**Background**

Dairies and food plants must find cracks and pits inside stainless steel tanks, silos and spray dryers. Today people do it from scaffolds or ropes. Inspection crews need a tethered, tracked robot that climbs the inner walls, carries a zoom camera and can take our thickness probe along.

**Goals**

- Drive up, down and across polished stainless walls, flat or curved, in vessels from 3 m in diameter, over weld seams standing 3 mm proud.
- Climb at 0.15 m/s with the probe.
- Losing its grip at one point must not drop it.
- Full HD picture with at least 20x optical zoom. Pan 150° each way; tilt 40° toward the wall and 80° away from it.
- Robot mass 8 kg without the probe.

**Constraints**

- It enters through a round manway of 450 mm.
- The probe weighs 2.3 kg. Its bracket hangs under the front on four M4 screws from below, 30 mm apart lengthwise and 202 mm across.
- Our control case supplies 36 V, 200 W continuous, through an umbilical with a MIL-DTL-26482 shell 12 plug. The umbilical pulls back with up to 30 N.
- A safety line is always attached. Catching a fall, it pulls with 1000 N away from the wall.
- 5 to 45 °C, wet with water and product residue, washed by hand. Nothing may scratch the vessel.
- 30 robots a year. Build cost below 9,000 USD, with tooling paid back within the first year.
- We are a small machine builder with our own lathes, mills, router and assembly benches. Suppliers nearby offer sheet metal, casting, extrusion, moulding in plastic and rubber, printing, welding, coating and circuit boards.

**Design reasoning**

### What must hold it on the wall

I count on 9.2 kg of robot and 2.3 kg of probe: 113 N. The umbilical adds 30 N. The tracks must grip against both, plus the drag of whatever holds the robot on.

| Way of holding on | Verdict |
|---|---|
| Magnets | Austenitic stainless is hardly magnetic. Out. |
| One skirted vacuum chamber | 300 x 200 mm would need only 11 kPa for 660 N, but one seam or leak opens all of it. Out. |
| Cups that grip and step | Hold well, but stop at every step; 0.15 m/s is out of reach. |
| Four sliding cups, each with its own pump head | Chosen. Three hold when one leaks. |

### Pull at any height of the cup

The cups must follow the wall. A cup on a freely sliding stem, though, sucks only itself down and pulls the chassis only at its stop. So a rubber bellows joins each cup's dish to a flat bell under the floor, and the vacuum acts on the chassis itself. Taking a working radius of 38 mm, 40 kPa gives π·38²·0.04 = 180 N a cup. The spring that pushes the cup out takes back 15 N, so the belts are pressed on with 4 x 165 = 660 N.

About 62 N a cup stays on its PTFE film. At a friction of 0.1 that drags with 25 N in all. The belts then need (113 + 30 + 25)/660 = 0.25 of friction, or 163/480 = 0.34 on average with one cup lost, whose spring still pushes the chassis off. The belt on that side is then pressed on with 480/2 - (330 - 150) x 52/266 = 205 N, and needs 81/205 = 0.40.

Stroke comes from the vessel. Driving along its axis, the belts ride on their outer edges at 158 mm, while the cups stand at 52: (158² - 52²)/3000 = 7.4 mm lower. I allow 9 more for a chassis rocked back, and give 17. Driving round the vessel, a rear cup rises 75²/3000 = 1.9 mm, plus at most 3 for a weld: at most 4.9 of the 5 provided. It rocks 2.9° + 1.9° = 4.8° of 5.

### Two gearmotors in a hull that is too narrow

The probe's bracket sets the hull. Its holes, 202 mm apart, fall in the middle of two 8 mm side plates, 210 over all. That leaves 194 inside, and two 134 mm gearmotors in line need 268.

- **Wider hull:** 75 mm more makes the robot about 402 wide. It still passes the manway, with some 8 mm to spare all round, but weighs more and loses the bracket's seat.
- **One motor at each end:** the front one takes the bay of the bottom camera and video boards.
- **Gearheads inside the rear pulleys:** chosen. A tube on each side plate carries the gearhead inside and a 50 x 65 bearing outside. A second bearing sits in the outer plate, so the gearhead does not carry the belt pull alone.

Shoe drag is 0.15 x 660 = 99 N. Climbing takes (168 + 99)/2 x 0.0446 m, with 5% lost: 6.3 N m a side. A skid turn at a friction of 0.8 over 230 mm of shoe asks 11.6 of the outer track, and 15 at 55 kPa. The motor gives 12 rated and 17 peak; the gearhead is rated for 15 and bears 22 for moments. A keyed 7075 hub takes the torque, since a 4 mm key would crush an acetal bore.

### Belts that fit the curve and come off from outside

The T10 belts are 50 wide, with 3 mm of soft rubber outside and a guide rib inside, so the pulleys need no flanges. A polyethylene beam backs the lower run on a belly of about 1.56 m radius. Ramps at both ends lead the teeth back under the shoe after a weld.

The belt is endless. Outer plate, beam and idler therefore all unscrew from outside, and an axle 2 mm eccentric tightens the belt. That needs only round holes in the hull's wall.

### From suction and safety line to the side plates

The 1.5 mm floor cannot carry the cups alone, so a 25 x 15 tube lies across each pair. At the pumps' limit of 70 kPa: 315 N x 49 mm over 218 mm³ beside the hole = 71 MPa; 6063-T6 yields at about 170.

The safety line pulls on the arm. Under the lid, a 6 mm bar spreads that pull: 500 N x 78 mm over 156 mm³ at its middle hole = 250 MPa, without the lid's help. 6061 would leave little margin, so it is 7075.

The polyethylene lid grows about 0.8 mm at its corners over 30 K, more than the aluminium below. Shoulder screws let it slide; the end holes leave 0.9 mm.

### Looking round without winding up the cable

Two like bus servos of 1 N m turn the head. About 0.9 kg at 53 mm from the tilt axis needs 0.47 N m. A slip ring for Ethernet would cost more than it gives here, so a pin in a C-shaped groove stops the pan at 175° each way. Rubber pads end the tilt.

### Air and wires

Each cup has a 6 l/min pump head, a filter and a sensor. One valve vents all four through check valves, so a lost cup cannot fill the rest. The stop loop cuts motors, brakes and servos but leaves the pumps running. The camera cable has its own fused supplies, so a fault in the head leaves the robot able to drive down.

If the supply fails, the brakes hold the tracks, but with the pumps still, the cups would leak empty and drop the robot into its line. A battery of 12.8 V and 0.6 Ah, 7.7 Wh, therefore takes over the pumps. I count on half of that after age and heat: at 20 W it lasts 11 minutes, and I allow the crew ten to draw the line taut. The 75 g pack is taped to the floor between gearmotors and rear cups, and the controller lets no climb start before it is charged.

### What thirty a year allows

| Pieces | Material | Process |
|---|---|---|
| Side, front and rear plates; manifold | 6061 | milled, the plates pocketed |
| Floor, shelf | 5052 sheet | laser cut, drilled |
| Cross tubes | 6063 tube | sawn, drilled |
| Lid, arm, keel, beams, outer plates | HDPE | milled from slab |
| Pulleys | acetal | turned, teeth milled |
| Dishes, caps, bells, spring housings | acetal | turned |
| Motor tubes; drive hubs, idler axles | 6061; 7075 | turned |
| Camera foot, spindle; upright, yoke, shell, bezel | 6061, black anodised | turned; milled |
| Cup lips, bellows | NBR | moulded |

Casting the hull or moulding the lid would spread a tool over 30 pieces. Only the lips and bellows get moulds, since no cutter makes them.

### Building and servicing

Pumps, posts and keel go on the floor. Each track is built on its side plate, then the hull is joined in sealant. The cups come up from below and are drawn tight by their spring housings. Battery, shelf and boards follow, then the lid with arm and camera foot, and last the head. Worn lips pull off by hand.

### Check against the brief

The model that follows still lacks the crossed pump hoses asked for below. Its release waits for them, for the open sums below, and for the buyer's answers on mass and lid.

| Target | Verdict |
|---|---|
| Hold, also with one grip lost | Missed with a pump lost: needs friction of 0.66 under one belt until the hoses cross, then 0.37 under both. Otherwise needs 0.25, or 0.40 under one belt with a cup lost; to be tested on wet steel, also by switching off a pump |
| 3 m vessel, 3 mm weld | Met only at nominal sizes, with little spare: 4.9 of 5 mm rise, 4.8° of 5° rock. Tolerances to be worked out; bellows and seam crossing to be tested |
| 0.15 m/s | Met: 39 rpm gives 0.18 at rated torque |
| Probe | Met: four M4 in the side plates |
| Camera | Met: full HD, 30x; pan 175°; tilt 45° and 90° |
| 8 kg | Missed: about 9.2 kg, battery included. Can the buyer's crews work with that? |
| 450 mm manway | Met: fits a 392 mm circle, camera ahead |
| 200 W | Met climbing: 91 W for motors, 41 for pumps, cameras, lamps and video boards, which leaves 68 for brakes, servos, charger and losses; with both motors at their 3.2 A limit it would be exceeded, so the controller limits their sum to what the rest leaves of 200 W |
| 1000 N | Bar holds, at 250 of about 500 MPa; the lid beds in under its side washers at about 17 MPa. To be tested |
| Umbilical | Met: shell 12 socket in the lid |
| No scratches | In running only rubber and PTFE touch the wall; to be tested with grit under the films |
| 5 to 45 °C, washing | Lid has its play; seals and the battery's temperature to be tested |
| Cost | Not costed, so neither the 9,000 USD nor the payback of tooling is shown; parts and moulds must be priced before release. Served by stock sections, bought drives and only small rubber moulds |

One weak spot must go. One pump motor drives both heads of a side, so its failure costs two cups, leaves the belt there hardly pressed on, and at 40 kPa asks for a friction of at least 158/300 = 0.53: each pump must instead serve a front cup and the rear cup diagonally across, by hoses whose way through the hull is still to be found. When one pump fails, the controller at once raises the other to 55 kPa. At 250 N a cup, both belts need 162/440 = 0.37 once the hoses cross. Until then the belt on the lost side is pressed on with only 440/2 - (470 + 30) x 52/266 = 122 N, and its half of the load asks for 81/122 = 0.66.

Two weak spots stay open. The lid must be inspected after a fall: will the buyer's crews do that? Pan and tilt have no brake, and it isn't shown that gear friction holds the head's 0.47 N m once the stop loop cuts the servos; if it doesn't, they need brakes.

design.py (build123d, millimetres) builds the pieces and their assembly, and ends with product, the parts list, where each made piece names the folder of its shop programs. Its other words: bodies: what moves as one, the first standing still; joins: how the copies of a body hold; joints: a tree, each at 0 in the pose drawn; stops: copies that meet at the end of a range; couples: gears, screws, belts and cables; rolls: how it runs on the floor; springs: their two ends; cables: drawn only; order: each copy with the way it comes from, and how far; show: about six seconds of the product at work; along: threaded on before the wire is fixed; bends: pressed aside as the other moves; yearly: how many are made in a year; spec: the ratings, loads, sizes and flows of such a product; drives: what moves each axis; tools: tool points with their payload. Part 1 of 4:

FILE: design.py
"""Tethered wall-climbing inspection crawler: two belts, four sliding suction cups, a pan and tilt zoom camera.

x points forward, y to the robot's left, z away from the wall; the origin lies on the wall, midway between the axles.
"""
import math
from functools import cache

from build123d import *


LEFT, RIGHT = 1, -1
SIDES = (LEFT, RIGHT)
UP, DOWN, AHEAD, ASTERN = (0, 0, 1), (0, 0, -1), (1, 0, 0), (-1, 0, 0)
PITCHES = {2: 0.4, 2.5: 0.45, 3: 0.5, 4: 0.7, 5: 0.8, 6: 1, 10: 1, 12: 1, 16: 1, 22: 1}  # from M10 up, fine threads
CLEARANCE = {2: 2.4, 2.5: 2.9, 3: 3.4, 4: 4.5, 5: 5.5, 6: 6.6}
COUNTERSUNK_HEAD = 2.24  # ISO 10642, in diameters
LEAD_IN = 0.4
SEAL_CORD, SEAL_DEPTH = 1.5, 1.2  # all O-rings and their grooves
# Screws in metal are set with medium thread locker, those in plastics with a locker for plastics; it also seals the threads through the hull,
# and the heads of the gearhead's screws are bedded in sealant

# Tracks: DIN 7721 T10 belts, 880 long
CENTRES, AXLE_Z = 300, 56
DRIVE_X, IDLER_X = -CENTRES / 2, CENTRES / 2
BELT_PITCH, BELT_TEETH, PULLEY_TEETH = 10, 88, 28
BELT_Y, BELT_W, TREAD_T, TREAD_GAP = 133, 50, 3, 0.1
PITCH_R = PULLEY_TEETH * BELT_PITCH / (2 * math.pi)
LAND_R, BACK_R = PITCH_R - 0.9, PITCH_R + 1
TOOTH_H, TOOTH_ROOT, TOOTH_TIP = 2.5, 5.3, 3.5
RIB_W, RIB_H, RIB_GROOVE = 5, 4, 6  # guide rib inside the belt
SAG = AXLE_Z - BACK_R - TREAD_T  # the lower run is bellied to suit a 3 m vessel
BELLY_R = ((CENTRES / 2) ** 2 + SAG**2) / (2 * SAG)
BELLY_ANGLE = math.asin(CENTRES / 2 / BELLY_R)
PULLEY_Y, PULLEY_W, PULLEY_R = 108.5, 49, 43.62
GAP_W, GAP_DEPTH, GAP_FLANK, GAP_CORNER = 6.6, 3.4, 25, 2
SPOKES, SPOKE_T, SPOKE_POCKET_Z, PULLEY_HUB_R, PULLEY_RIM_R = 5, 4, 3, 18.5, 36.5
ECCENTRIC = 2  # turning the idler axle tightens the belt
AXLE_L, AXLE_PILOT_D, AXLE_PILOT_L, AXLE_COLLAR_D = 57, 10, 2, 30
AXLE_FLATS, AXLE_HEX_L, TENSION_HEAD_D, TENSION_SINK, AXLE_ROOM_D = 15, 8, 9.6, 5, 22  # a spanner holds the hexagon while a key tightens the screw inside it
IDLER_SPAN = 42  # over both idler bearings
OUTER_Y, OUTER_T, OUTER_R, OUTER_EDGE = 158.5, 5, 39, 4
OUTER_POCKETS, OUTER_RIM, OUTER_SKIN = ((-98, 77), (93, 133)), 8, 2.5  # in its inner face
OUTER_SCREWS = [(x, AXLE_Z + dz) for x in (-106, 85) for dz in (-26, 26)]
BEAM_END, BEAM_TOP, BEAM_WALL, SHOE_T = 116, 95, 3.5, 5
SHOE_RAMP_ANGLE, SHOE_RAMP_RISE = 20, 4  # a ramp at each end leads the belt's teeth under the shoe when a weld lifts them
CUP_XS, FORK_X, FORK_FEET = (-75, 55), -15, (-33, 12)  # a rib beside each pair of cups; a third forks down to where a flat wall bears on the shoe
BEAM_RIBS, BEAM_BOSS_R, BEAM_SEAT, BEAM_SCREW_ZS = (CUP_XS[0], FORK_X, CUP_XS[1]), 7.5, 12, (50, 85)
BEAM_SCREWS = [(x, z) for x in BEAM_RIBS for z in BEAM_SCREW_ZS]

# Drives: the gearhead reaches into the pulley
GEAR_D, GEAR_L, GEAR_FACE_Y, GEAR_PILOT, GEAR_PCD, GEAR_BORE = 42, 56, 135, 28, 35, 42.2
MOTOR_D, MOTOR_L, BRAKE_L, ENCODER_L, MOTOR_PLUG_R = 38, 52, 16, 10, 20
SHAFT_D, SHAFT_L, SHAFT_SHOULDER_D, KEY_W, KEY_L, KEY_AT, KEY_SINK = 12, 22, 14, 4, 12, 15, 2.5
SHAFT_SEAL_D, SHAFT_WASHER_D = 22, 16
TUBE_FLANGE_D, TUBE_FLANGE_T, TUBE_END_T = 70, 2.5, 7
TUBE_SCREWS = [(x, z) for x in (-24, 24) for z in (-19, 19)]
TUBE_SEAL, APRON_R, APRON_HALF, APRON_T = 46, 28, 20, 3  # an O-ring under the tube's flange; an apron of the side plate carries its groove past the floor
HUB_Y, HUB_FLANGE_T, HUB_PCD, HUB_PILOT, WEB_T = 143, 4, 38, 23, 6
SHAFT_WASHER_Y = GEAR_FACE_Y + SHAFT_L + 0.3  # the end screw draws the hub onto the shaft's shoulder
WHEEL_BEARING, HUB_BEARING, TUBE_BEARING, PAN_BEARING, TILT_BEARING = (17, 30, 7), (20, 32, 7), (50, 65, 7), (20, 32, 7), (8, 16, 5)
INBOARD_BEARING_Y, OUTBOARD_BEARING_Y = 109, 154.5

# Chassis
FRONT, REAR, HALF, WALL, REBATE, SKIN = 165, -185, 105, 8, 1, 1.5
BODY_X, BODY_L = (FRONT + REAR) / 2, FRONT - REAR
INNER_FRONT, INNER_REAR = FRONT - WALL + REBATE, REAR + WALL - REBATE
FLOOR_Z, SHEET_T, RIM = 31, 1.5, 108
FLOOR_TOP = FLOOR_Z + SHEET_T
KEEL_W, KEEL_Z, KEEL_REAR = 34, 24, 92
MARK_ZS, MARK_W, MARK_DEPTH = (29, 49), 1, 0.3  # centre line over the keel
END_SCREW_Y, END_SCREW_ZS = HALF - WALL / 2, (42, 63, 84)
REAR_SCREW_ZS = END_SCREW_ZS[::2]  # the gearhead's bore lies between them
LEDGE, SIDE_LEDGE, LEDGE_H, LEDGE_L = 2.5, 4, 3, 18  # it widens the rim, so that the gasket seals inboard of each lid screw
PORT_Y, PORT_Z = 82, 93  # front camera; at the rear a breather
FLOOR_SCREW_XS, FLOOR_SCREW_YS, FLOOR_SCREW_IN = (-110, *BEAM_RIBS, 100), (35, 93), 5  # along the sides and the ends
FLOOR_EAR_Y = 24  # from here outward the floor reaches under the end plates
CROSS_W, CROSS_H, CROSS_WALL, CROSS_L = 25, 15, 1.5, 193.6  # a tube across the floor over each pair of cups
CROSS_TOP = FLOOR_TOP + CROSS_H
PAYLOAD_XS = (112, 142)  # four M4 from below, in the side plates, take the probe's bracket
SHELF_Z, SHELF_REAR, SHELF_STEP, SHELF_FRONT, SHELF_HALF, SHELF_SPINE = FLOOR_TOP + 50, -174, -92, 92, 86, 40
SHELF_TOP = SHELF_Z + SHEET_T
POSTS = [(x, s * y) for x, y in ((-107, 78), (-42, 24), (84, 22)) for s in SIDES]
STUD = (4, 10)  # the posts stand on clinched studs, flush under the floor, where the cups' rims rise
PEEP_X, PEEP_D, PEEP_WINDOW_D, WINDOW_T = 118, 19, 24, 2  # bottom camera
PEEP_HOLES = [(x, y) for x in (-14, 14) for y in (-11, 11)]

# Lid
LID_Z, STEP, DECK, LID_CORNER, LID_EDGE, LID_WALL, LID_ROOF = 109, 129, 144, 7.5, 6, 5, 4
LID_GASKET_T = 1.5  # closed-cell foam, squeezed by a third
# Shoulder screws hold the lid. Each shoulder seats on the wall, metal on metal, and its length sets the gasket's gap.
# The lid slides under their washers as it grows with heat
SHOULDER_D, LONG_SHOULDER, SHORT_SHOULDER, SHOULDER_THREAD_L, LID_WASHER, LID_END_HOLE, LID_SIDE_HOLE = 4, 30, 14, 7, (8, 0.5), 5.8, 5
LID_SIDE_SLOT = 1.5  # the two side holes are drawn out inward, where their screws lean when the tracks are loaded
PAD_X, PAD_R, PAD_ANGLE, OGEE_R = 56, 95, 60, 10  # raised camera pad and its S-shaped slope
OGEE_RUN = math.sqrt(OGEE_R**2 - (OGEE_R - (DECK - STEP) / 2) ** 2)
SEAT_Z = DECK - 2  # arm and camera foot stand in recesses
SPINE_Z, SERVO_PAD_Z = 133, 131  # ceilings under the arm and under the foot
LID_SCREW_X, LID_SCREW_Y, LID_SCREW_IN, CORNER_IN, LID_BOSS_R = FORK_X, 35, 5, (4.6, 6.5), 7
NOTCH_W, NOTCH_IN, FLUTE_R, FLUTE_DEPTH = 8.6, 0.6, 6.5, 0.6
UMBILICAL_X, UMBILICAL_FLANGE, UMBILICAL_HOLES = -20, 26.2, 20.6  # MIL-DTL-26482 shell 12
SOCKET_AT, SADDLE_AT, SADDLE_SPAN, SADDLE_WASHER, CABLE_D = (-54, 42), (7.5, 42), 30, (11, 1.6), 5.5
UMBILICAL_BORE, UMBILICAL_SEAL_SEAT, FOOT_SCREW_SEAT, ARM_SEAL_SEAT, NOSE_BUSH_D = 17, 21, 8, 9, 8  # seals of the lid's openings

# Tether arm: (x, z, corner radius)
ARM_T, ARM_EDGE = 36, 8
FRONT_LEG, REAR_LEG = (-66, -35), (-180, -148)
NOSE_X, NOSE_CAMERA_Z = 26, 299
ARM_OUTLINE = [(FRONT_LEG[0], SEAT_Z, 0), (FRONT_LEG[1], SEAT_Z, 0), (FRONT_LEG[1], 273, 28), (NOSE_X, 276, 15), (NOSE_X, 312, 8.5),
               (-63, 305, 60), (-146, 205, 35), (-196, 179, 9), (-196, 165, 9), (REAR_LEG[0], 153, 7), (REAR_LEG[0], SEAT_Z, 0),
               (REAR_LEG[1], SEAT_Z, 0), (REAR_LEG[1], 162, 25), (FRONT_LEG[0], 274, 5.5)]
CHANNEL = [(-88, 259), (-137, 195), (-180, 174)]  # the umbilical is strapped into it
CHANNEL_BEND, CHANNEL_BALL, CHANNEL_DEPTH = 40, 12, 3
NOSE_GROOVE = [(14, 288), (14, 309)]
NOSE_GROOVE_BALL, NOSE_GROOVE_DEPTH = 4, 1.2
SCOOP_ZS, SCOOP_BALL, SCOOP_DEPTH = (186, 236), 20, 3  # in the front leg, over the umbilical socket
NOSE_BORE, NOSE_SCREW_X, NOSE_FLAT = 10.05, 9, 4.4  # a set screw on its flat holds the nose camera upright
ARM_BORE_X, ARM_BORE_D, NOSE_LEAD_Z, NOSE_LEAD_D = -48, 14, 298, 6.5  # way for the nose camera's lead
ANCHOR_X, ANCHOR_T, ANCHOR_HALF, ANCHOR_BUSH_D, WASHER_T = -52, 6, 96, 10, 1
FRONT_ARM_SCREWS, REAR_ARM_SCREWS, ANCHOR_SCREWS = ([(x, s * y) for s in SIDES] for x, y in ((ANCHOR_X, 12), (-164, 9), (ANCHOR_X, 90)))
ARM_SCREWS = FRONT_ARM_SCREWS + REAR_ARM_SCREWS

# Suction cups. Each is a dish with a rubber lip. A bellows diaphragm seals the dish to a bell on the floor, so the vacuum
# pulls the chassis itself to the wall, at any stroke. A light spring pushes each cup to the wall, sealed or not.
CUPS = [(x, y) for x in CUP_XS[::-1] for y in (52, -52)]
CUP_D, CUP_REACH, CUP_RISE, CUP_ROCK = 100, 17, 5, 5  # the reach covers a 3 m vessel (7.4) and the chassis rocked back on two cups (9)
# A dish clears bell and floor at full rise and full rock together; round a 3 m vessel and over a 3 mm weld, a rear cup rises 4.3 and rocks 4.8 degrees
FILM_D, FILM_BORE, FILM_T = 96, 84, 0.3
BEAD_R, BEAD_Z, BEAD_T, BEAD_HOLD, STRETCH = 31, 5, 3, 3, 0.3  # the lip's bead is stretched into a groove of the dish
DISH_Z, DISH_FLOOR, DISH_LEDGE, DISH_TOP, DISH_R, DISH_WALL, BARB, BARB_H = 3.5, 6, 9.5, 12.6, 39.5, 1.5, 2.5, 1.5
DISH_BOSS_R, DISH_WELL_R, DISH_HOLES, DISH_HOLE_D = 13.5, 28.5, 6, 14
CUP_THREAD, CUP_HUB_TOP, CUP_CAP_TOP, CAP_PIN_R = 22, 17, 18.5, 8.3
BALL_D, BALL_Z, STEM_D = 14, 11, 10
BELL_R, BELL_Z, BELL_GROOVE_Z, BELL_GROOVE, BELL_GROOVE_DEPTH = 33, 25, 26.7, 1.6, 3.5
DIAPHRAGM_T, BEAD_TAPER, HOOK_T = 1, 1, 1.6
FOLD_RINGS, FOLD_PITCH, FOLD_ROOT_R, FOLD_WIRE = 2, 6.5, 37, 1.5  # a wire ring in each outer fold bears the vacuum
GUIDE_D, GUIDE_TOP, GUIDE_SEAL, GUIDE_HOLE = 16, 55, 20, 16.25
COLLAR_Z, COLLAR_D, COLLAR_T, STEM_PIN = GUIDE_TOP + CUP_REACH, 14.4, 5, (2, 14)
SPRING_Z, SPRING_FITTED, SPRING_FREE, SPRING_D, SPRING_WIRE, SPRING_COILS = COLLAR_Z + COLLAR_T, 23, 65, 14, 1, 11  # 15 N, and 9 at full reach
STEM_TOP, STEM_PIN_Z = SPRING_Z + 3, COLLAR_Z + COLLAR_T / 2
HOUSING_D, HOUSING_FOOT_D, HOUSING_BORE, HOUSING_FLATS, HOUSING_THREAD_L, HOUSING_END = 19, 22, 15, 17, 10, 6
HOUSING_TOP, COLLAR_TOP = SPRING_Z + SPRING_FITTED + HOUSING_END, SPRING_Z + SPRING_FITTED - CUP_RISE

# Vacuum plant: every cup has a pump head of its own
PUMP_X = MANIFOLD_X = (CUPS[0][0] + CUPS[-1][0]) / 2
PUMP_FEET_YS, BUFFER_H = (24, 54), 15
HOSE_D, HOSE_TURN_Y, EXHAUST_HOLE = 6, 90, 9
FILTER_D, FILTER_L, FILTER_SOCKET = 12, 40, 13  # in each pump's hose, behind the branch to the sensor
CLIP_T, CLIP_L, CLIP_MOUTH, CLIP_FOOT = 1.2, 12, 10, 16  # it holds the filter off the side plate
MANIFOLD_L, MANIFOLD_W, MANIFOLD_H, LANE_PITCH, GALLERY_Z = 38, 48, 18, 20, 8
SENSOR_Y, CARTRIDGE_Y, CARTRIDGE, CHECK_VALVE_D = 14.5, 5, (4.23, 7), 2
GALLERY_L = (MANIFOLD_L + LANE_PITCH) / 2 + 0.5
LANES = (-LANE_PITCH / 2, LANE_PITCH / 2)  # rear cups, front cups
MANIFOLD_SCREWS = [(0, -14), (0, 14)]

# Boards: middle, size
BOARD_T, BOARD_INSET, BOARD_POST, CLINCH_D = 1.6, 4, 10 - SHEET_T, 4.2
DRIVE_BOARD_AT, DRIVE_BOARD = (-133, 0), (80, 170)
CONTROL_BOARD_AT, CONTROL_BOARD = (56, 0), (66, 80)
DRIVE_BOARD_MIDDLE = [(s * (DRIVE_BOARD[0] / 2 - BOARD_INSET), 0) for s in SIDES]  # two more posts, under the sockets' push
BRIDGE_X, BRIDGE_Y, BRIDGE_PAD, PAD_SQUEEZE = 14, 44, (18, 14), 0.5  # a gap pad under each motor bridge takes its heat to the shelf
DRIVE_SOCKETS = {"supply": (31, 11), "battery": (31, -6), "link": (33, -18), "camera": (33, 29.5), "valve": (33, -48), "modules": (33, -37.5), "left pump": (33, 70), "right pump": (33, -70),
                 "left motor": (17, 58), "right motor": (17, -58), "left encoder": (-3, 60), "right encoder": (-3, -60)}
CONTROL_SOCKETS = {"link": (-20, -24), "pan": (24, 0), "serial": (24, 16), "sensor 1": (-27, 26), "sensor 2": (-27, 16), "sensor 3": (-27, 6), "sensor 4": (-27, -4)}
MODULE_X, MODULE_Y, MODULE, MODULE_SOCKETS = 124, 62, (46, 46), {LEFT: 5, RIGHT: 4}
BATTERY_AT, BATTERY = (-102, 0), (17, 102, 32)  # on the floor, between gearmotors and rear cups
HEAD_BOARD_AT, HEAD_BOARD, HEAD_BOARD_HOLES = (-2, 14), (40, 22), [(-6, 6), (6, -6)]  # on the zoom block's left side
HEAD_SOCKETS = {"cable": (-1, 4), "tilt": (-1, -6), "zoom": (1, 6.5), "left lamps": (1, 0), "right lamps": (1, -6.5)}  # rear or front edge, and the place along it

PAN_X, TILT_Z, PANNED, TILTED = 122, 204, -31, 14
FOOT_D, FOOT_TOP_D, FOOT_TOP, FOOT_SPIGOT, FOOT_SCREW_R = 66, 51, 161, 38, 25.5
FOOT_SEAL, FOOT_SEAL_Z, FOOT_LEAD_IN = 35.5, 139, 0.8  # on the spigot, since the foot overhangs the pad's slope
TABLE_D, TABLE_Z, NECK_Z = 46, 157, 161.5  # the spindle's flange
SERVO_PLATE_T, FOOT_SPACER = 0.5, (12, 3)
PAN_BEARING_ZS, SPINDLE_Z = (136, 145), 132.5
PAN_RANGE, STOP_R, STOP_PIN = 175, 20.5, (2, 6)
SERVO_W, SERVO_L, SERVO_H, SERVO_END, SERVO_CORNER = 20, 40, 22, 9.5, 5
HORN_D, HORN_H, HORN_PCD = 16, 5, 10
SERVO_HOLES = [(x, y) for x in (-13, -27) for y in (-7, 7)]
NECK_R, NECK_HALF, NECK_WALL, EAR_T = 13, 17, 4, 2.5
NECK_BACK = -NECK_HALF + NECK_WALL + SERVO_H
EAR_SCREWS = [(x, y) for x in (-4, 4) for y in (-20.3, 20.3)]
COVER_SCREWS = [(x, 169.5 - TILT_Z) for x in (-6, 6)]
CHEEK_Y, CHEEK_T, CHEEK_R, YOKE_L, YOKE_T, TRUNNION_PCD = 18, 4, 11, 48, 3, 14
YOKE_SCREWS = [(x, y) for x in (-17, 17) for y in (-9, 9)]
TILT_UP, TILT_DOWN, TILT_PAD, TILT_PAD_X, TILT_PAD_SINK, TILT_LUG = 90, 45, (8, 2), 11, 1, 15  # a rubber pad under the yoke ends the tilt each way
TILT_LEAD_Z, LEAD_BUSH = 176, (6, 6)  # the tilt servo's plug passes the bushes' holes

# Head: x along the lens, from the tilt axis
LENS_Z, FACE_X, SEAM_X, WING_X, COVER_X, BACK_X = 53, 62, 53, 37, -38.5, -42
GASKET_T, GASKET_GAP = 1, 0.8  # silicone sheet of 30 Shore A, free and squeezed
SHELL_X = COVER_X + GASKET_GAP
HEAD_W, HEAD_H, HEAD_CORNER, WING_W, WING_H = 82, 72, 20, 132, 73
WING_SHOULDER, WING_CROWN, WING_CORNER, CROWN_R = 23, 28, 18, 45
CAVITY_W, CAVITY_H, CAVITY_CORNER, BULKHEAD_T = 77, 67, 17.5, 3
BEZEL_EDGE, LENS_D, LENS_EDGE, LENS_STOP_D, WINDOW_D = 3, 55, 3.5, 47, 54
LAMP_Y, LAMP_Z, LAMP_D, LAMP_FLANGE, LAMP_BOARD_R = 48.5, 12, 21, 22, 11
LAMP_SCREW_YS, LAMP_WIRE, LAMP_WIRE_PITCH, LAMP_WIRE_HOLE = (-8.5, 8), (-15.5, 9.5), 2.8, 5.5  # from the lamps' middle
EMITTER_PCD, OPTIC_LEG_PCD, OPTIC_LEG_D = 10.4, 17, 1.5
LAMP_PAD_T = 0.3  # thermal pad between each lamp board and the shell
FIN_PITCH, FIN_SLOT, FIN_SLOTS, FIN_DEPTH, FIN_RIM = 6.5, 3, 8, 6, 3
BEZEL_SCREWS = [(y, z) for y in (-26, 26) for z in (-21, 21)]
BEZEL_DOWELS, DOWEL, DOWEL_IN, OPTIC_PLAY = [(-20, -27), (20, 27)], (3, 8), 4.5, 0.3
BACK_SCREW_Y, GLAND_X, TILT_LEAD_AT = 35, -18, (-29, 27)
SEAL_INSET, LAMP_ROOM = 2.5, 4
ZOOM_W, ZOOM_H, ZOOM_L, ZOOM_FRONT, SLED_T = 50, 57, 88, 51.5, 5
SLED_Z = -CAVITY_H / 2
SLED_SCREWS = [(x, y) for x in (-28, 30) for y in (-11, 11)]


# Sketches and holes that many pieces share

def facing(point, way=UP):
    """A place whose z points along way."""
    return Plane(tuple(point), z_dir=way).location


def outboard(side, x, y, z=AXLE_Z, clock=0):
    """A place on a track's axle, z pointing outward, x clocked from ahead toward the top."""
    ahead, up = polar(1, clock)
    return Plane((x, side * y, z), (ahead, 0, up), (0, side, 0)).location


def polar(r, degrees):
    return r * math.cos(math.radians(degrees)), r * math.sin(math.radians(degrees))


def bolt_circle(d, count=4, start=45):
    return [polar(d / 2, start + 360 * k / count) for k in range(count)]


def board_holes(size, at=(0, 0)):
    return [(at[0] + i * (size[0] / 2 - BOARD_INSET), at[1] + j * (size[1] / 2 - BOARD_INSET)) for i in (-1, 1) for j in (-1, 1)]


def half_section(*corners):
    """The half section of a round piece through (r, z); a third number chamfers that corner."""
    points = []
    for before, (r, z, *edge), after in zip(corners[-1:] + corners[:-1], corners, corners[1:] + corners[:1]):
        here = Vector(r, z)
        points += [here + (Vector(*other[:2]) - here).normalized() * edge[0] for other in (before, after)] if edge else [here]
    with BuildSketch(Plane.XZ) as section:
        with BuildLine():
            Polyline(*points, close=True)
        make_face()
    return section.sketch


def rounded_outline(*corners):
    """A polygon through (x, y, corner radius)."""
    with BuildSketch() as outline:
        with BuildLine():
            Polyline(*[c[:2] for c in corners], close=True)
        make_face()
        for x, y, r in corners:
            if r:
                fillet(outline.vertices().sort_by_distance((x, y, 0))[0], r)
    return outline.sketch


def panel(x0, x1, y0, y1, r=0):
    return rounded_outline((x0, y0, r), (x1, y0, r), (x1, y1, r), (x0, y1, r))


def eased(pocket, r):
    """The pocket as a cutter leaves it: its sharp corners rounded."""
    return Sketch([Face(face.outer_wire().offset_2d(-r).offset_2d(r)) for face in pocket.faces()])


@cache
def hole_cutter(*corners):
    with BuildPart() as cutter:
        revolve(half_section((0, 0), *corners), Axis.Z)
    return cutter.part


def drill_point(d):
    return d / 2 / math.tan(math.radians(59))


def drilled(d, depth):
    """A blind hole that ends in the drill's point."""
    add(hole_cutter((d / 2, 0), (d / 2, -depth), (0, -depth - drill_point(d))), mode=Mode.SUBTRACT)


def bored(d, depth):
    """A hole with a flat floor, or one right through."""
    add(hole_cutter((d / 2, 0), (d / 2, -depth), (0, -depth)), mode=Mode.SUBTRACT)


def tapped(d, depth):
    """A blind thread; the tap drill goes three pitches deeper."""
    core, deep = d - PITCHES[d], depth + 3 * PITCHES[d]
    add(hole_cutter((d / 2, 0), (d / 2, -depth), (core / 2, -depth), (core / 2, -deep), (0, -deep - drill_point(core))), mode=Mode.SUBTRACT)


def countersunk(d, depth):
    head, hole = COUNTERSUNK_HEAD * d / 2, CLEARANCE[d] / 2
    add(hole_cutter((head, 0), (hole, hole - head), (hole, -depth), (0, -depth)), mode=Mode.SUBTRACT)


def counterbored(d, sink, depth):
    bored(CLEARANCE[d], depth)
    bored(2 * d, sink)


# Chassis

def make_side_plate_right():
    """Seen from outside; z runs outward from the inner face."""
    with BuildPart() as plate:
        extrude(panel(INNER_REAR, INNER_FRONT, FLOOR_TOP, RIM), WALL, dir=UP)
        apron = [(APRON_HALF + 2, AXLE_Z, 0), (APRON_HALF + 2, FLOOR_TOP, 0), (APRON_HALF - 2, FLOOR_TOP, 6.5), (APRON_HALF / 2, AXLE_Z - APRON_R, 6.5)]
        extrude(Pos(DRIVE_X, 0, WALL) * rounded_outline(*apron, *[(-x, z, r) for x, z, r in apron[::-1]]), APRON_T, dir=DOWN)
        extrude(panel(LID_SCREW_X - LEDGE_L / 2, LID_SCREW_X + LEDGE_L / 2, RIM - LEDGE_H, RIM), SIDE_LEDGE, dir=DOWN)
        ribs = (*FLOOR_SCREW_XS, PAYLOAD_XS[-1])
        for a, b in zip(ribs, ribs[1:]):  # pockets
            low = FLOOR_TOP + (13 if b in PAYLOAD_XS else 4)
            a, b = a + (5 if a in BEAM_RIBS else 3.5), b - (5 if b in BEAM_RIBS else 3.5)
            extrude(panel(a, b, low, RIM - 4, 7), WALL - SKIN, dir=UP, mode=Mode.SUBTRACT)
        extrude(panel(INNER_REAR + 12, ribs[0] - 3.5, AXLE_Z + APRON_R, RIM - 4, 7), WALL - SKIN, dir=UP, mode=Mode.SUBTRACT)
        with Locations((DRIVE_X, AXLE_Z, WALL)):
            bored(GEAR_BORE, WALL)  # pilot for the gearhead
            with Locations((0, 0, -SEAL_DEPTH)):
                add(make_disc(TUBE_SEAL + 4, SEAL_DEPTH, TUBE_SEAL), mode=Mode.SUBTRACT)
            with Locations(*TUBE_SCREWS):
                bored(3, WALL)
        with Locations((IDLER_X, AXLE_Z - ECCENTRIC, WALL)):
            bored(5, WALL)
            bored(AXLE_PILOT_D, AXLE_PILOT_L + 0.3)  # pilot for the idler axle
        with Locations(*[(x, z, WALL) for x, z in BEAM_SCREWS]):
            bored(5, WALL)
        with Locations(*[facing((x, z, WALL / 2), way) for x, way, zs in ((INNER_FRONT, AHEAD, END_SCREW_ZS), (INNER_REAR, ASTERN, REAR_SCREW_ZS)) for z in zs]):
            tapped(3, 7.5)
        with Locations(*[facing((x, FLOOR_TOP, WALL / 2), (0, -1, 0)) for x in FLOOR_SCREW_XS], facing((LID_SCREW_X, RIM, WALL - LID_SCREW_IN), (0, 1, 0))):
            tapped(3, 8)
        with Locations(*[facing((x, FLOOR_TOP, WALL / 2), (0, -1, 0)) for x in PAYLOAD_XS]):
            tapped(4, 8)
    return plate.part


def make_side_plate_left():
    with BuildPart() as plate:
        mirror(make_side_plate_right(), Plane.XY)
    return plate.part


def end_wall(screw_zs, *keel_corners):
    """Front or rear wall, seen from outside; z runs outward from the inner face."""
    with BuildPart() as plate:
        half, keel = HALF, KEEL_W / 2
        extrude(rounded_outline((-half, FLOOR_Z, 0), *keel_corners, (half, FLOOR_Z, 0), (half, RIM, 0), (-half, RIM, 0)), WALL, dir=UP)
        extrude(panel(WALL - half, half - WALL, RIM - LEDGE_H, RIM), LEDGE, dir=DOWN)
        with BuildSketch():  # rebate that locates side plates, floor and keel
            add(panel(-half, half, KEEL_Z, RIM))
            add(panel(WALL - half, half - WALL, FLOOR_TOP, RIM), mode=Mode.SUBTRACT)
        extrude(amount=REBATE, mode=Mode.SUBTRACT)
        for s in SIDES:  # seats of the floor's ears
            extrude(panel(*sorted((s * (FLOOR_EAR_Y - 4), s * (half + WALL))), KEEL_Z, FLOOR_TOP, 3.5) - panel(-keel - 2, keel + 2, 0, RIM), WALL - SKIN, dir=UP, mode=Mode.SUBTRACT)
        inner, rib, low, high = half - WALL - 3, LID_SCREW_Y + 3.5, FLOOR_TOP + 3, RIM - LEDGE_H - 0.5
        for pocket in (panel(7 - rib, rib - 7, low, high, 7),
                       rounded_outline((-inner, low, 20), (-rib, low, 7), (-rib, high, 7), (-inner, high, 7)),
                       rounded_outline((rib, low, 7), (inner, low, 20), (inner, PORT_Z - 9, 7), (PORT_Y - 9, PORT_Z - 9, 7), (PORT_Y - 9, high, 7), (rib, high, 7))):
            extrude(pocket, WALL - SKIN, dir=UP, mode=Mode.SUBTRACT)
        with Locations(*[(s * END_SCREW_Y, z, WALL) for s in SIDES for z in screw_zs]):
            counterbored(3, 3.2, WALL)
        with Locations((PORT_Y, PORT_Z, WALL)):
            bored(10, WALL)  # M10 x 1
        with Locations(*[facing((s * y, RIM, z), (0, 1, 0)) for s in SIDES for y, z in ((LID_SCREW_Y, WALL - LID_SCREW_IN), (HALF - CORNER_IN[1], WALL - CORNER_IN[0]))]):
            tapped(3, 8)
        with Locations(*[facing((s * y, FLOOR_TOP, WALL - FLOOR_SCREW_IN), (0, -1, 0)) for s in SIDES for y in FLOOR_SCREW_YS]):
            tapped(3, 7.5)
    return plate.part


def make_end_plate():
    """The front wall; its tab covers the keel's end."""
    keel = KEEL_W / 2
    with BuildPart() as plate:
        add(end_wall(END_SCREW_ZS, (-keel, FLOOR_Z, 1.5), (-keel, KEEL_Z, 1), (keel, KEEL_Z, 1), (keel, FLOOR_Z, 1.5)))
        with BuildSketch(Plane.XY.offset(WALL)):
            SlotCenterPoint((0, sum(MARK_ZS) / 2), (0, MARK_ZS[1]), MARK_W)
        extrude(amount=-MARK_DEPTH, mode=Mode.SUBTRACT)
    return plate.part


def make_rear_plate():
    return end_wall(REAR_SCREW_ZS)


FLOOR_SCREWS = [(x, s * END_SCREW_Y) for s in SIDES for x in FLOOR_SCREW_XS] + [
    (x, s * y) for x in (FRONT - FLOOR_SCREW_IN, REAR + FLOOR_SCREW_IN) for s in SIDES for y in FLOOR_SCREW_YS]
PAYLOAD_SEAT = [(x, s * END_SCREW_Y) for s in SIDES for x in PAYLOAD_XS]
EXHAUSTS = [(PUMP_X, s * HOSE_TURN_Y) for s in SIDES]
PUMP_FEET = [(PUMP_X, s * y) for s in SIDES for y in PUMP_FEET_YS]
PEEP_SCREWS = [(PEEP_X + x, y) for x, y in PEEP_HOLES]
MODULE_POSTS = [p for s in SIDES for p in board_holes(MODULE, (MODULE_X, s * MODULE_Y))]
BOARD_POSTS = board_holes(DRIVE_BOARD, DRIVE_BOARD_AT) + [(DRIVE_BOARD_AT[0] + x, y) for x, y in DRIVE_BOARD_MIDDLE] + board_holes(CONTROL_BOARD, CONTROL_BOARD_AT)


def make_floor():
    with BuildPart() as floor:
        with BuildSketch():
            add(panel(INNER_REAR, INNER_FRONT, -HALF, HALF))
            for s in SIDES:
                add(panel(REAR + SKIN + 0.3, FRONT - SKIN - 0.3, *sorted((s * FLOOR_EAR_Y, s * HALF)), 1))
                add(panel(DRIVE_X - APRON_HALF, DRIVE_X + APRON_HALF, *sorted((s * (HALF - APRON_T - 0.2), s * (HALF + WALL))), 1), mode=Mode.SUBTRACT)
        extrude(amount=SHEET_T)
        for d, places in ((CLEARANCE[3], FLOOR_SCREWS + PEEP_SCREWS), (CLEARANCE[4], PUMP_FEET + PAYLOAD_SEAT), (STUD[0], POSTS), (GUIDE_D + 0.6, CUPS),
                          (CLINCH_D, MODULE_POSTS), (PEEP_D, [(PEEP_X, 0)]), (EXHAUST_HOLE, EXHAUSTS)):
            with Locations(*places):
                Hole(d / 2)
    return floor.part


@cache
def make_cross_tube():
    """Carries the pull of two cups out to the floor's screws in the side plates."""
    with BuildPart() as tube:
        with BuildSketch(Plane.XZ):
            with Locations((0, CROSS_H / 2)):
                Rectangle(CROSS_W, CROSS_H)
                Rectangle(CROSS_W - 2 * CROSS_WALL, CROSS_H - 2 * CROSS_WALL, mode=Mode.SUBTRACT)
        extrude(amount=CROSS_L / 2, both=True)
        with Locations(*[(0, y) for _, y in CUPS[:2]]):
            Hole(GUIDE_HOLE / 2)
    return tube.part


def make_shelf():
    """Carries manifold and boards, and spreads the motor bridges' heat."""
    left = [(SHELF_FRONT, SHELF_SPINE, 5), (SHELF_STEP, SHELF_SPINE, 5), (SHELF_STEP, SHELF_HALF, 5), (SHELF_REAR, SHELF_HALF, 5)]
    with BuildPart() as shelf:
        with BuildSketch():
            add(rounded_outline(*left, *[(x, -y, r) for x, y, r in left[::-1]]))
            for x0, x1, half in ((-164, -130, 70), (-164, -112, 33), (-92, -52, 29), (34, 76, 28)):
                add(panel(x0, x1, -half, half, 6), mode=Mode.SUBTRACT)
        extrude(amount=SHEET_T)
        for d, places in ((CLEARANCE[4], POSTS), (CLINCH_D, BOARD_POSTS), (CLEARANCE[3], [(MANIFOLD_X + x, y) for x, y in MANIFOLD_SCREWS])):
            with Locations(*places):
                Hole(d / 2)
    return shelf.part


def make_keel():
    """Skid ahead of the cups; holds the bottom camera's window."""
    height = FLOOR_Z - KEEL_Z
    with BuildPart() as keel:
        extrude(panel(KEEL_REAR, INNER_FRONT, -KEEL_W / 2, KEEL_W / 2), height, dir=UP)
        with Locations((PEEP_X, 0, height)):
            bored(PEEP_D, height)
            bored(PEEP_WINDOW_D + 0.5, WINDOW_T + SEAL_DEPTH)
        with Locations(*[facing((x, y, 0), DOWN) for x, y in PEEP_SCREWS]):
            countersunk(3, height)
    return keel.part


@cache
def make_disc(d, t, bore=0):
    with BuildPart() as disc:
        with BuildSketch():
            Circle(d / 2)
            if bore:
                Circle(bore / 2, mode=Mode.SUBTRACT)
        extrude(amount=t)
    return disc.part


def make_bottom_window():
    return make_disc(PEEP_WINDOW_D, WINDOW_T)


# Lid and arm

def lid_screws():
    """x, y, the way to the nearest edge, and the length of the shoulder."""
    screws = [(LID_SCREW_X, s * (HALF - LID_SCREW_IN), s * 90, LONG_SHOULDER) for s in SIDES]
    for end, way, length in ((REAR, -1, LONG_SHOULDER), (FRONT, 1, SHORT_SHOULDER)):
        for s in SIDES:
            screws.append((end - way * LID_SCREW_IN, s * LID_SCREW_Y, 90 - way * 90, length))
            screws.append((end - way * CORNER_IN[0], s * (HALF - CORNER_IN[1]), s * (90 - way * 45), length))
    return screws


def lid_slot(x):
    """How far the hole of the screw at x is drawn out inward; its notch and boss follow."""
    return LID_SIDE_SLOT if x == LID_SCREW_X else 0


def washer_seat(shoulder):
    return RIM + shoulder - LID_WASHER[1]


def pad_plane(side):
    """Section through the pad's slope where its round front turns into the straight flank."""
    x, y = polar(1, side * PAD_ANGLE)
    return Plane((PAD_X, 0, 0), (x, y, 0), (y, -x, 0))


def pad_slope(side):
    middle = (DECK + STEP) / 2
    with BuildSketch(pad_plane(side)) as slope:
        with BuildLine():
            RadiusArc((PAD_R - OGEE_RUN, DECK), (PAD_R, middle), OGEE_R)
            RadiusArc((PAD_R, middle), (PAD_R + OGEE_RUN, STEP), -OGEE_R)
            Polyline((PAD_R + OGEE_RUN, STEP), (2 * PAD_R, STEP), (2 * PAD_R, DECK + 1), (PAD_R - OGEE_RUN, DECK + 1), (PAD_R - OGEE_RUN, DECK))
        make_face()
    return slope.sketch


def pad_plan(r):
    """All that lies behind the pad's contour of radius r."""
    x, y = polar(r, PAD_ANGLE)
    dx, dy = polar(BODY_L, PAD_ANGLE + 90)
    with BuildSketch() as plan:
        with BuildLine():
            ThreePointArc((PAD_X + x, -y), (PAD_X + r, 0), (PAD_X + x, y))
            Polyline((PAD_X + x, y), (PAD_X + x + dx, y + dy), (PAD_X + x + dx, -y - dy), (PAD_X + x, -y))
        make_face()
    return plan.sketch


def lid_room():
    """Plan of the lid's inside, with a boss at each screw."""
    with BuildSketch() as room:
        add(panel(REAR + LID_WALL, FRONT - LID_WALL, LID_WALL - HALF, HALF - LID_WALL))
        with Locations(*[(x, y - math.copysign(lid_slot(x), y)) for x, y, *_ in lid_screws()]):
            Circle(LID_BOSS_R, mode=Mode.SUBTRACT)
    return room.sketch


UMBILICAL_SCREWS = [(UMBILICAL_X + i * UMBILICAL_HOLES / 2, j * UMBILICAL_HOLES / 2) for i in (-1, 1) for j in (-1, 1)]
SADDLE_SCREWS = [(SADDLE_AT[0], SADDLE_AT[1] + s * SADDLE_SPAN / 2) for s in SIDES]
FOOT_SCREWS = bolt_circle(2 * FOOT_SCREW_R)


def make_lid():
    with BuildPart() as lid:
        extrude(Plane.XY.offset(LID_Z) * panel(REAR, FRONT, -HALF, HALF, LID_CORNER), DECK - LID_Z, dir=UP)
        revolve(pad_slope(RIGHT), Axis((PAD_X, 0, 0), UP), 2 * PAD_ANGLE, mode=Mode.SUBTRACT)
        for s in SIDES:
            extrude(pad_slope(s), HALF, dir=pad_plane(s).z_dir * -s, mode=Mode.SUBTRACT)
        walls = [f for f in lid.faces() if f.bounding_box().min.Z < LID_Z + 0.1 < f.bounding_box().max.Z]
        fillet([e for f in walls for e in f.edges() if e.bounding_box().min.Z > LID_Z + 1], LID_EDGE)
        # inside: a thin roof, thicker under arm, connectors and camera
        thin = lid_room() & pad_plan(PAD_R - OGEE_RUN - 2)
        thin -= panel(PAN_X - 38, FRONT, -HALF, HALF)
        spine = [panel(REAR, -140, -19, 19), panel(-72, 0, -19, 19), panel(-72, 20, 10, 66), panel(ANCHOR_X - 10, ANCHOR_X + 10, -HALF, HALF)]
        for plan, ceiling in ((lid_room(), STEP - LID_ROOF), (lid_room() & pad_plan(PAD_R - 2), SERVO_PAD_Z), (thin, SPINE_Z), (thin - spine, DECK - LID_ROOF)):
            extrude(Plane.XY.offset(LID_Z) * eased(plan, 5.5), ceiling - LID_Z, dir=UP, mode=Mode.SUBTRACT)
        for x, y, way, shoulder in lid_screws():
            seat, slot = washer_seat(shoulder), lid_slot(x)
            with BuildSketch(Plane.XY.offset(seat)):  # notch for the head
                with Locations(Pos(x, y) * Rot(0, 0, way) * Pos(WALL / 2 - NOTCH_IN - slot, 0)):
                    SlotCenterToCenter(WALL, NOTCH_W)
            extrude(amount=DECK - seat, mode=Mode.SUBTRACT)
            if slot:
                with BuildSketch(Plane.XY.offset(LID_Z)):
                    with Locations(Pos(x, y) * Rot(0, 0, way) * Pos(-slot / 2, 0)):
                        SlotCenterToCenter(slot, LID_SIDE_HOLE)
                extrude(amount=seat - LID_Z, mode=Mode.SUBTRACT)
            else:
                with Locations((x, y, seat)):
                    bored(LID_END_HOLE, seat - LID_Z)
            if way % 90 == 0:  # the shallow flute under it
                with Locations(Pos(x, y, seat) * Rot(0, 0, way) * Pos(LID_SCREW_IN + FLUTE_R - FLUTE_DEPTH, 0)):
                    bored(2 * FLUTE_R, seat - LID_Z)
        for x0, x1 in (FRONT_LEG, REAR_LEG):
            extrude(Plane.XY.offset(SEAT_Z) * panel(x0 - 0.2, x1 + 0.2, -ARM_T / 2 - 0.2, ARM_T / 2 + 0.2, ARM_EDGE), DECK - SEAT_Z, dir=UP, mode=Mode.SUBTRACT)
        with Locations((PAN_X, 0, DECK)):
            bored(FOOT_D + 0.6, DECK - SEAT_Z)
            bored(FOOT_SPIGOT + 0.2, DECK - LID_Z)
        chamfer(lid.edges().filter_by_position(Axis.Z, SEAT_Z - 0.01, SEAT_Z + 0.01).sort_by_distance((PAN_X, 0, SEAT_Z))[0], FOOT_LEAD_IN)
        for d, places in ((CLEARANCE[4], [(PAN_X + x, y) for x, y in FOOT_SCREWS]), (CLEARANCE[5], ARM_SCREWS), (NOSE_BUSH_D, [(ARM_BORE_X, 0)]),
                          (UMBILICAL_BORE, [(UMBILICAL_X, 0)]), (3, UMBILICAL_SCREWS), (6, SADDLE_SCREWS), (12, [SOCKET_AT])):
            with Locations(*[(x, y, DECK) for x, y in places]):
                bored(d, DECK - LID_Z)
        with Locations((UMBILICAL_X, 0, DECK)):  # seats of the O-rings
            bored(UMBILICAL_SEAL_SEAT, SEAL_DEPTH)
        with Locations(*[(x, y, SEAT_Z) for x, y in ARM_SCREWS]):
            bored(ARM_SEAL_SEAT, SEAL_DEPTH)
        with Locations(*[(PAN_X + x, y, SEAT_Z) for x, y in FOOT_SCREWS]):
            bored(FOOT_SCREW_SEAT, SEAL_DEPTH)
        with Locations(*[facing((x, y, SPINE_Z), DOWN) for x, y in ANCHOR_SCREWS]):
            tapped(3, 7.8)
    return lid.part

def make_lid_gasket():
    with BuildPart() as gasket:
        with BuildSketch():
            add(panel(REAR, FRONT, -HALF, HALF, LID_CORNER))
            add(panel(REAR + WALL + 1, FRONT - WALL - 1, WALL + 1 - HALF, HALF - WALL - 1, 4), mode=Mode.SUBTRACT)
            with Locations(*[s[:2] for s in lid_screws()]):
                Circle(LID_BOSS_R)
                Circle(SHOULDER_D / 2, mode=Mode.SUBTRACT)
            add(panel(REAR, FRONT, -HALF, HALF, LID_CORNER), mode=Mode.INTERSECT)
        extrude(amount=LID_GASKET_T)
    return gasket.part


def ball_groove(points, bend, d):
    """What a ball of diameter d sweeps along these points."""
    with BuildPart() as groove:
        with BuildLine() as way:
            FilletPolyline(*points, radius=bend) if bend else Line(*points)
        line = way.wire()
        for end in (0, 1):
            tip = Plane(line @ end, UP, (line % end) * (2 * end - 1))
            with Locations(tip):
                Sphere(d / 2, arc_size1=0, align=None)
        with BuildSketch(Plane(line @ 0, UP, line % 0)):
            Circle(d / 2)
        sweep(path=line)
    return groove.part


def make_arm():
    """Tether arm and handle, seen from the right; z runs across it."""
    with BuildPart() as arm:
        extrude(rounded_outline(*ARM_OUTLINE), ARM_T / 2, both=True)
        fillet([e for e in arm.edges() if e.bounding_box().size.Z < 0.001 and e.bounding_box().max.Y > SEAT_Z + 1], ARM_EDGE)
        for points, bend, ball, depth in ((CHANNEL, CHANNEL_BEND, CHANNEL_BALL, CHANNEL_DEPTH), (NOSE_GROOVE, 0, NOSE_GROOVE_BALL, NOSE_GROOVE_DEPTH)):
            groove = ball_groove([(x, z, ARM_T / 2 + ball / 2 - depth) for x, z in points], bend, ball)
            add([groove, groove.mirror(Plane.XY)], mode=Mode.SUBTRACT)
        add(ball_groove([(FRONT_LEG[1] + SCOOP_BALL / 2 - SCOOP_DEPTH, z, 0) for z in SCOOP_ZS], 0, SCOOP_BALL), mode=Mode.SUBTRACT)
        with Locations(*[facing((x, SEAT_Z, y), (0, -1, 0)) for x, y in ARM_SCREWS]):
            tapped(5, 23)
        with Locations(facing((ARM_BORE_X, SEAT_Z, 0), (0, -1, 0))):
            drilled(ARM_BORE_D, NOSE_CAMERA_Z - 5 - SEAT_Z)
        with Locations(facing((NOSE_X, NOSE_CAMERA_Z, 0), AHEAD)):
            drilled(NOSE_BORE, 22)
        with Locations(facing((NOSE_SCREW_X, NOSE_CAMERA_Z, -ARM_T / 2), DOWN)):
            bored(4, ARM_T / 2)
        with Locations(facing((NOSE_X, NOSE_LEAD_Z, 0), AHEAD)):
            drilled(NOSE_LEAD_D, NOSE_X - ARM_BORE_X)
    return arm.part


def make_arm_anchor():
    """A bar under the arm's front leg; carries the safety line's pull out to the lid's walls."""
    end = [(6, ANCHOR_HALF, 4), (-6, ANCHOR_HALF, 4), (-18, 44, 20), (-18, -44, 20)]
    with BuildPart() as anchor:
        extrude(rounded_outline(*[(ANCHOR_X + s * x, s * y, r) for s in SIDES for x, y, r in end]), ANCHOR_T, dir=UP)
        for d, places in ((CLEARANCE[5], FRONT_ARM_SCREWS), (CLEARANCE[3], ANCHOR_SCREWS), (ANCHOR_BUSH_D, [(ARM_BORE_X, 0)]), (14, [SOCKET_AT])):
            with Locations(*places):
                Hole(d / 2)
    return anchor.part


SADDLE_T, SADDLE_W, SADDLE_L, SADDLE_RISE, SADDLE_FLANK, SADDLE_CROWN, SADDLE_BEND, SADDLE_CORNER = 1, 12, 43, 5, 60, 5, 1.2, 4


def make_cable_saddle():
    """x runs from screw to screw."""
    with BuildPart() as saddle:
        crown = SADDLE_CROWN / 2
        foot = crown + SADDLE_RISE / math.tan(math.radians(SADDLE_FLANK))
        shift = SADDLE_T * math.tan(math.radians(SADDLE_FLANK / 2))
        under = [(SADDLE_L / 2, 0, 0), (foot, 0, SADDLE_BEND + SADDLE_T), (crown, SADDLE_RISE, SADDLE_BEND)]
        over = [(crown + shift, SADDLE_RISE + SADDLE_T, SADDLE_BEND + SADDLE_T), (foot + shift, SADDLE_T, SADDLE_BEND), (SADDLE_L / 2, SADDLE_T, 0)]
        mirrored = lambda corners: [(-x, z, r) for x, z, r in corners[::-1]]
        extrude(Plane.XZ * rounded_outline(*under, *mirrored(under), *mirrored(over), *over), SADDLE_W / 2, both=True)
        extrude(panel(-SADDLE_L / 2, SADDLE_L / 2, -SADDLE_W / 2, SADDLE_W / 2, SADDLE_CORNER), 2 * SADDLE_RISE, dir=UP, mode=Mode.INTERSECT)
        with GridLocations(SADDLE_SPAN, 0, 2, 1):
            Hole(CLEARANCE[6] / 2)
    return saddle.part


# Tracks; flat pieces are seen from the right, with the origin midway between the axles

def track_loop(r):
    """The outline that runs round both axles at radius r, with the belly below."""
    x, y = CENTRES / 2 + r * math.sin(BELLY_ANGLE), -r * math.cos(BELLY_ANGLE)
    with BuildSketch() as loop:
        with BuildLine():
            ThreePointArc((-x, y), (0, -SAG - r), (x, y))
            ThreePointArc((x, y), (IDLER_X + r, 0), (IDLER_X, r))
            Line((IDLER_X, r), (DRIVE_X, r))
            ThreePointArc((DRIVE_X, r), (DRIVE_X - r, 0), (-x, y))
        make_face()
    return loop.sketch


HALF_LOOP = CENTRES / 2 + PITCH_R * math.pi + BELLY_R * BELLY_ANGLE


def on_belt(s, r):
    """The point at radius r that lies s along the pitch line from the middle of the upper run."""
    if s <= CENTRES / 2:
        return s, r
    turn = (s - CENTRES / 2) / PITCH_R
    if turn <= math.pi - BELLY_ANGLE:
        return IDLER_X + r * math.sin(turn), r * math.cos(turn)
    turn = (HALF_LOOP - s) / (BELLY_R + PITCH_R)
    return (BELLY_R + r) * math.sin(turn), BELLY_R - SAG - (BELLY_R + r) * math.cos(turn)


@cache
def make_track_belt():
    tooth = ((-TOOTH_ROOT / 2, 0), (-TOOTH_TIP / 2, TOOTH_H), (TOOTH_TIP / 2, TOOTH_H), (TOOTH_ROOT / 2, 0))
    front = [on_belt((k + 0.5) * 2 * HALF_LOOP / BELT_TEETH + s, LAND_R - h) for k in range(BELT_TEETH // 2) for s, h in tooth]
    with BuildPart() as belt:
        with BuildSketch():
            add(track_loop(BACK_R))
            Polygon(*[(-x, y) for x, y in front], *front[::-1], align=None, mode=Mode.SUBTRACT)
        extrude(amount=BELT_W / 2, both=True)
        extrude(track_loop(PITCH_R) - track_loop(LAND_R - RIB_H), RIB_W / 2, both=True)
    return belt.part


@cache
def make_tread():
    """Strip of soft red natural rubber, glued round the belt; its ends butt in the upper run."""
    with BuildPart() as tread:
        with BuildSketch():
            add(track_loop(BACK_R + TREAD_T) - track_loop(BACK_R))
            with Locations((0, BACK_R)):
                Rectangle(TREAD_GAP, 4 * TREAD_T, mode=Mode.SUBTRACT)
        extrude(amount=BELT_W / 2, both=True)
    return tread.part


def tooth_gap():
    """One T10 gap, on +x; its corners are those of a 4 mm cutter."""
    half = lambda depth: GAP_W / 2 - depth * math.tan(math.radians(GAP_FLANK))
    root = PULLEY_R - GAP_DEPTH
    return rounded_outline((root, -half(GAP_DEPTH), GAP_CORNER), (PULLEY_R + 1, -half(-1), 0), (PULLEY_R + 1, half(-1), 0), (root, half(GAP_DEPTH), GAP_CORNER))


def pulley_rim():
    """Corners of the toothed rim from the inner face out, with the groove for the belt's rib."""
    a, b, r = (PULLEY_W - RIB_GROOVE) / 2, (PULLEY_W + RIB_GROOVE) / 2, PULLEY_R - RIB_H - 0.5
    return (PULLEY_R, 0, LEAD_IN), (PULLEY_R, a), (r, a), (r, b), (PULLEY_R, b), (PULLEY_R, PULLEY_W, LEAD_IN)


def cut_teeth():
    with BuildSketch() as gaps:
        with PolarLocations(0, PULLEY_TEETH, 180 / PULLEY_TEETH):
            add(tooth_gap())
    extrude(gaps.sketch, PULLEY_W, dir=UP, mode=Mode.SUBTRACT)


PLASTIC_PRESS, METAL_PRESS, SLIP = 0.09, 0.012, 0.04  # interference and play of the bearings' seats
CREEP_RING_Z = 4  # an O-ring keeps its grip on the large bearing when the pulley is warm


@cache
def make_drive_pulley():
    """A cup round the gearhead; z runs outward from the inner face."""
    seat, shoulder = (TUBE_BEARING[1] - PLASTIC_PRESS) / 2, INBOARD_BEARING_Y + TUBE_BEARING[2] - PULLEY_Y
    web, groove = HUB_Y + HUB_FLANGE_T - PULLEY_Y, TUBE_BEARING[1] / 2 + SEAL_DEPTH
    with BuildPart() as pulley:
        revolve(half_section(*pulley_rim(), (36, PULLEY_W), (36, web + WEB_T), (HUB_PILOT / 2, web + WEB_T), (HUB_PILOT / 2, web, LEAD_IN),
                             (31.5, web), (31.5, web - 1), (PULLEY_RIM_R, web - 1), (PULLEY_RIM_R, shoulder + 3), (31.5, shoulder + 3),
                             (31.5, shoulder), (seat, shoulder), (seat, CREEP_RING_Z + 1), (groove, CREEP_RING_Z + 1), (groove, CREEP_RING_Z - 1),
                             (seat, CREEP_RING_Z - 1), (seat, 0, LEAD_IN)), Axis.Z)
        cut_teeth()
        with Locations(*[(x, y, web + WEB_T) for x, y in bolt_circle(HUB_PCD)]):
            countersunk(4, WEB_T)
    return pulley.part


@cache
def make_idler_pulley():
    seat, first = (WHEEL_BEARING[1] - PLASTIC_PRESS) / 2, INBOARD_BEARING_Y - PULLEY_Y
    a, b, face = first + WHEEL_BEARING[2], first + IDLER_SPAN - WHEEL_BEARING[2], first + IDLER_SPAN
    with BuildPart() as pulley:
        revolve(half_section(*pulley_rim(), (37, PULLEY_W), (37, face), (seat, face, LEAD_IN), (seat, b), (13.5, b), (13.5, a), (seat, a), (seat, 0, LEAD_IN)), Axis.Z)
        cut_teeth()
        with BuildSketch(Plane.XY.offset(SPOKE_POCKET_Z), mode=Mode.PRIVATE) as pockets:  # between the spokes
            Circle(PULLEY_RIM_R)
            Circle(PULLEY_HUB_R, mode=Mode.SUBTRACT)
            with PolarLocations(PULLEY_R / 2, SPOKES, 180 / SPOKES):
                Rectangle(PULLEY_R, SPOKE_T, mode=Mode.SUBTRACT)
        extrude(eased(pockets.sketch, 6.5), PULLEY_W, dir=UP, mode=Mode.SUBTRACT)
    return pulley.part


@cache
def make_motor_tube():
    """Carries gearmotor and drive pulley; z runs outward from the side plate."""
    seat, shoulder, face = TUBE_BEARING[0] / 2, INBOARD_BEARING_Y - HALF - 0.5, GEAR_FACE_Y - HALF  # the bearing floats: the shaft locates the pulley
    end, seal = face + TUBE_END_T, SHAFT_SEAL_D / 2
    with BuildPart() as tube:
        revolve(half_section((GEAR_BORE / 2, 0, LEAD_IN), (TUBE_FLANGE_D / 2, 0, LEAD_IN), (TUBE_FLANGE_D / 2, TUBE_FLANGE_T, LEAD_IN), (seat + 1.5, TUBE_FLANGE_T),
                             (seat + 1.5, shoulder), (seat, shoulder), (seat, shoulder + 8.5, LEAD_IN), (23, shoulder + 8.5), (23, end, LEAD_IN), (seal, end, LEAD_IN),
                             (seal, face + 2.2), (GEAR_PILOT / 2 + 0.05, face + 2.2), (GEAR_PILOT / 2 + 0.05, face, LEAD_IN), (GEAR_BORE / 2, face)), Axis.Z)
        with Locations(*[(x, y, TUBE_FLANGE_T) for x, y in TUBE_SCREWS]):
            countersunk(3, TUBE_FLANGE_T)
        with Locations(*[(x, y, end) for x, y in bolt_circle(GEAR_PCD)]):
            countersunk(4, TUBE_END_T)
    return tube.part


HUB_L, HUB_RECESS_D, KEYWAY_TOP = 18, SHAFT_WASHER_D + 0.4, 7.8  # DIN 6885 keyway for a 12 mm shaft


@cache
def make_drive_hub():
    pilot, shoulder, seat = (HUB_PILOT - SLIP) / 2, OUTBOARD_BEARING_Y - HUB_Y, (HUB_BEARING[0] + METAL_PRESS) / 2
    with BuildPart() as hub:
        revolve(half_section((SHAFT_D / 2 + 0.01, 0, LEAD_IN), (23.5, 0, LEAD_IN), (23.5, HUB_FLANGE_T, LEAD_IN), (pilot, HUB_FLANGE_T), (pilot, shoulder, LEAD_IN),
                             (seat, shoulder), (seat, HUB_L, LEAD_IN), (HUB_RECESS_D / 2, HUB_L, LEAD_IN), (HUB_RECESS_D / 2, SHAFT_WASHER_Y - HUB_Y),
                             (SHAFT_D / 2 + 0.01, SHAFT_WASHER_Y - HUB_Y)), Axis.Z)
        extrude(panel(0, KEYWAY_TOP, -KEY_W / 2, KEY_W / 2), HUB_L, dir=UP, mode=Mode.SUBTRACT)
        with Locations(*[(x, y, HUB_FLANGE_T) for x, y in bolt_circle(HUB_PCD)]):
            bored(4, HUB_FLANGE_T)
    return hub.part


@cache
def make_idler_axle():
    """Eccentric: pilot and screw lie off the pulley's axis. With the outer plate off, a 15 mm spanner turns it; z runs outward from the side plate."""
    seat, shoulder = WHEEL_BEARING[0] / 2, INBOARD_BEARING_Y - HALF
    clip = shoulder + IDLER_SPAN
    with BuildPart() as axle:
        revolve(half_section((0, 0), (AXLE_COLLAR_D / 2, 0), (AXLE_COLLAR_D / 2, 3, LEAD_IN), (10.2, 3), (10.2, shoulder), (seat, shoulder), (seat, clip),
                             (8.1, clip), (8.1, clip + 1.1), (seat, clip + 1.1), (seat, AXLE_L, LEAD_IN), (0, AXLE_L)), Axis.Z)
        with BuildSketch(Plane.XY.offset(AXLE_L)):
            Circle(AXLE_COLLAR_D / 2)
            RegularPolygon(AXLE_FLATS / 2, 6, major_radius=False, mode=Mode.SUBTRACT)
        extrude(amount=-AXLE_HEX_L, mode=Mode.SUBTRACT)
        with Locations((ECCENTRIC, 0, -AXLE_PILOT_L)):
            add(make_disc(AXLE_PILOT_D - SLIP, AXLE_PILOT_L))
            Hole(CLEARANCE[5] / 2)
        with Locations((ECCENTRIC, 0, AXLE_L)):
            bored(TENSION_HEAD_D, TENSION_SINK)
    return axle.part


BEAM_W = OUTER_Y - HALF
SHOE_R = LAND_R - TOOTH_H - 0.1
SHOE_GROOVE_R = LAND_R - RIB_H - 0.4
SHOE_TIP = BELLY_R - SAG - math.sqrt((BELLY_R + SHOE_R) ** 2 - BEAM_END**2) + SHOE_RAMP_RISE


def beam_outline(wall=0, shoe=0):
    with BuildSketch() as outline:
        add(track_loop(SHOE_R - shoe) & panel(wall - BEAM_END, BEAM_END - wall, -AXLE_Z, BEAM_TOP - AXLE_Z - wall))
        with Locations((DRIVE_X, 0), (IDLER_X, 0)):
            Circle(PULLEY_R + 2 + wall, mode=Mode.SUBTRACT)
        for s in SIDES:
            with Locations((s * BEAM_END, SHOE_TIP + shoe)):
                Rectangle(BEAM_END, 2 * SHOE_RAMP_RISE, s * SHOE_RAMP_ANGLE, align=(Align.CENTER, Align.MAX), mode=Mode.SUBTRACT)
    return outline.sketch
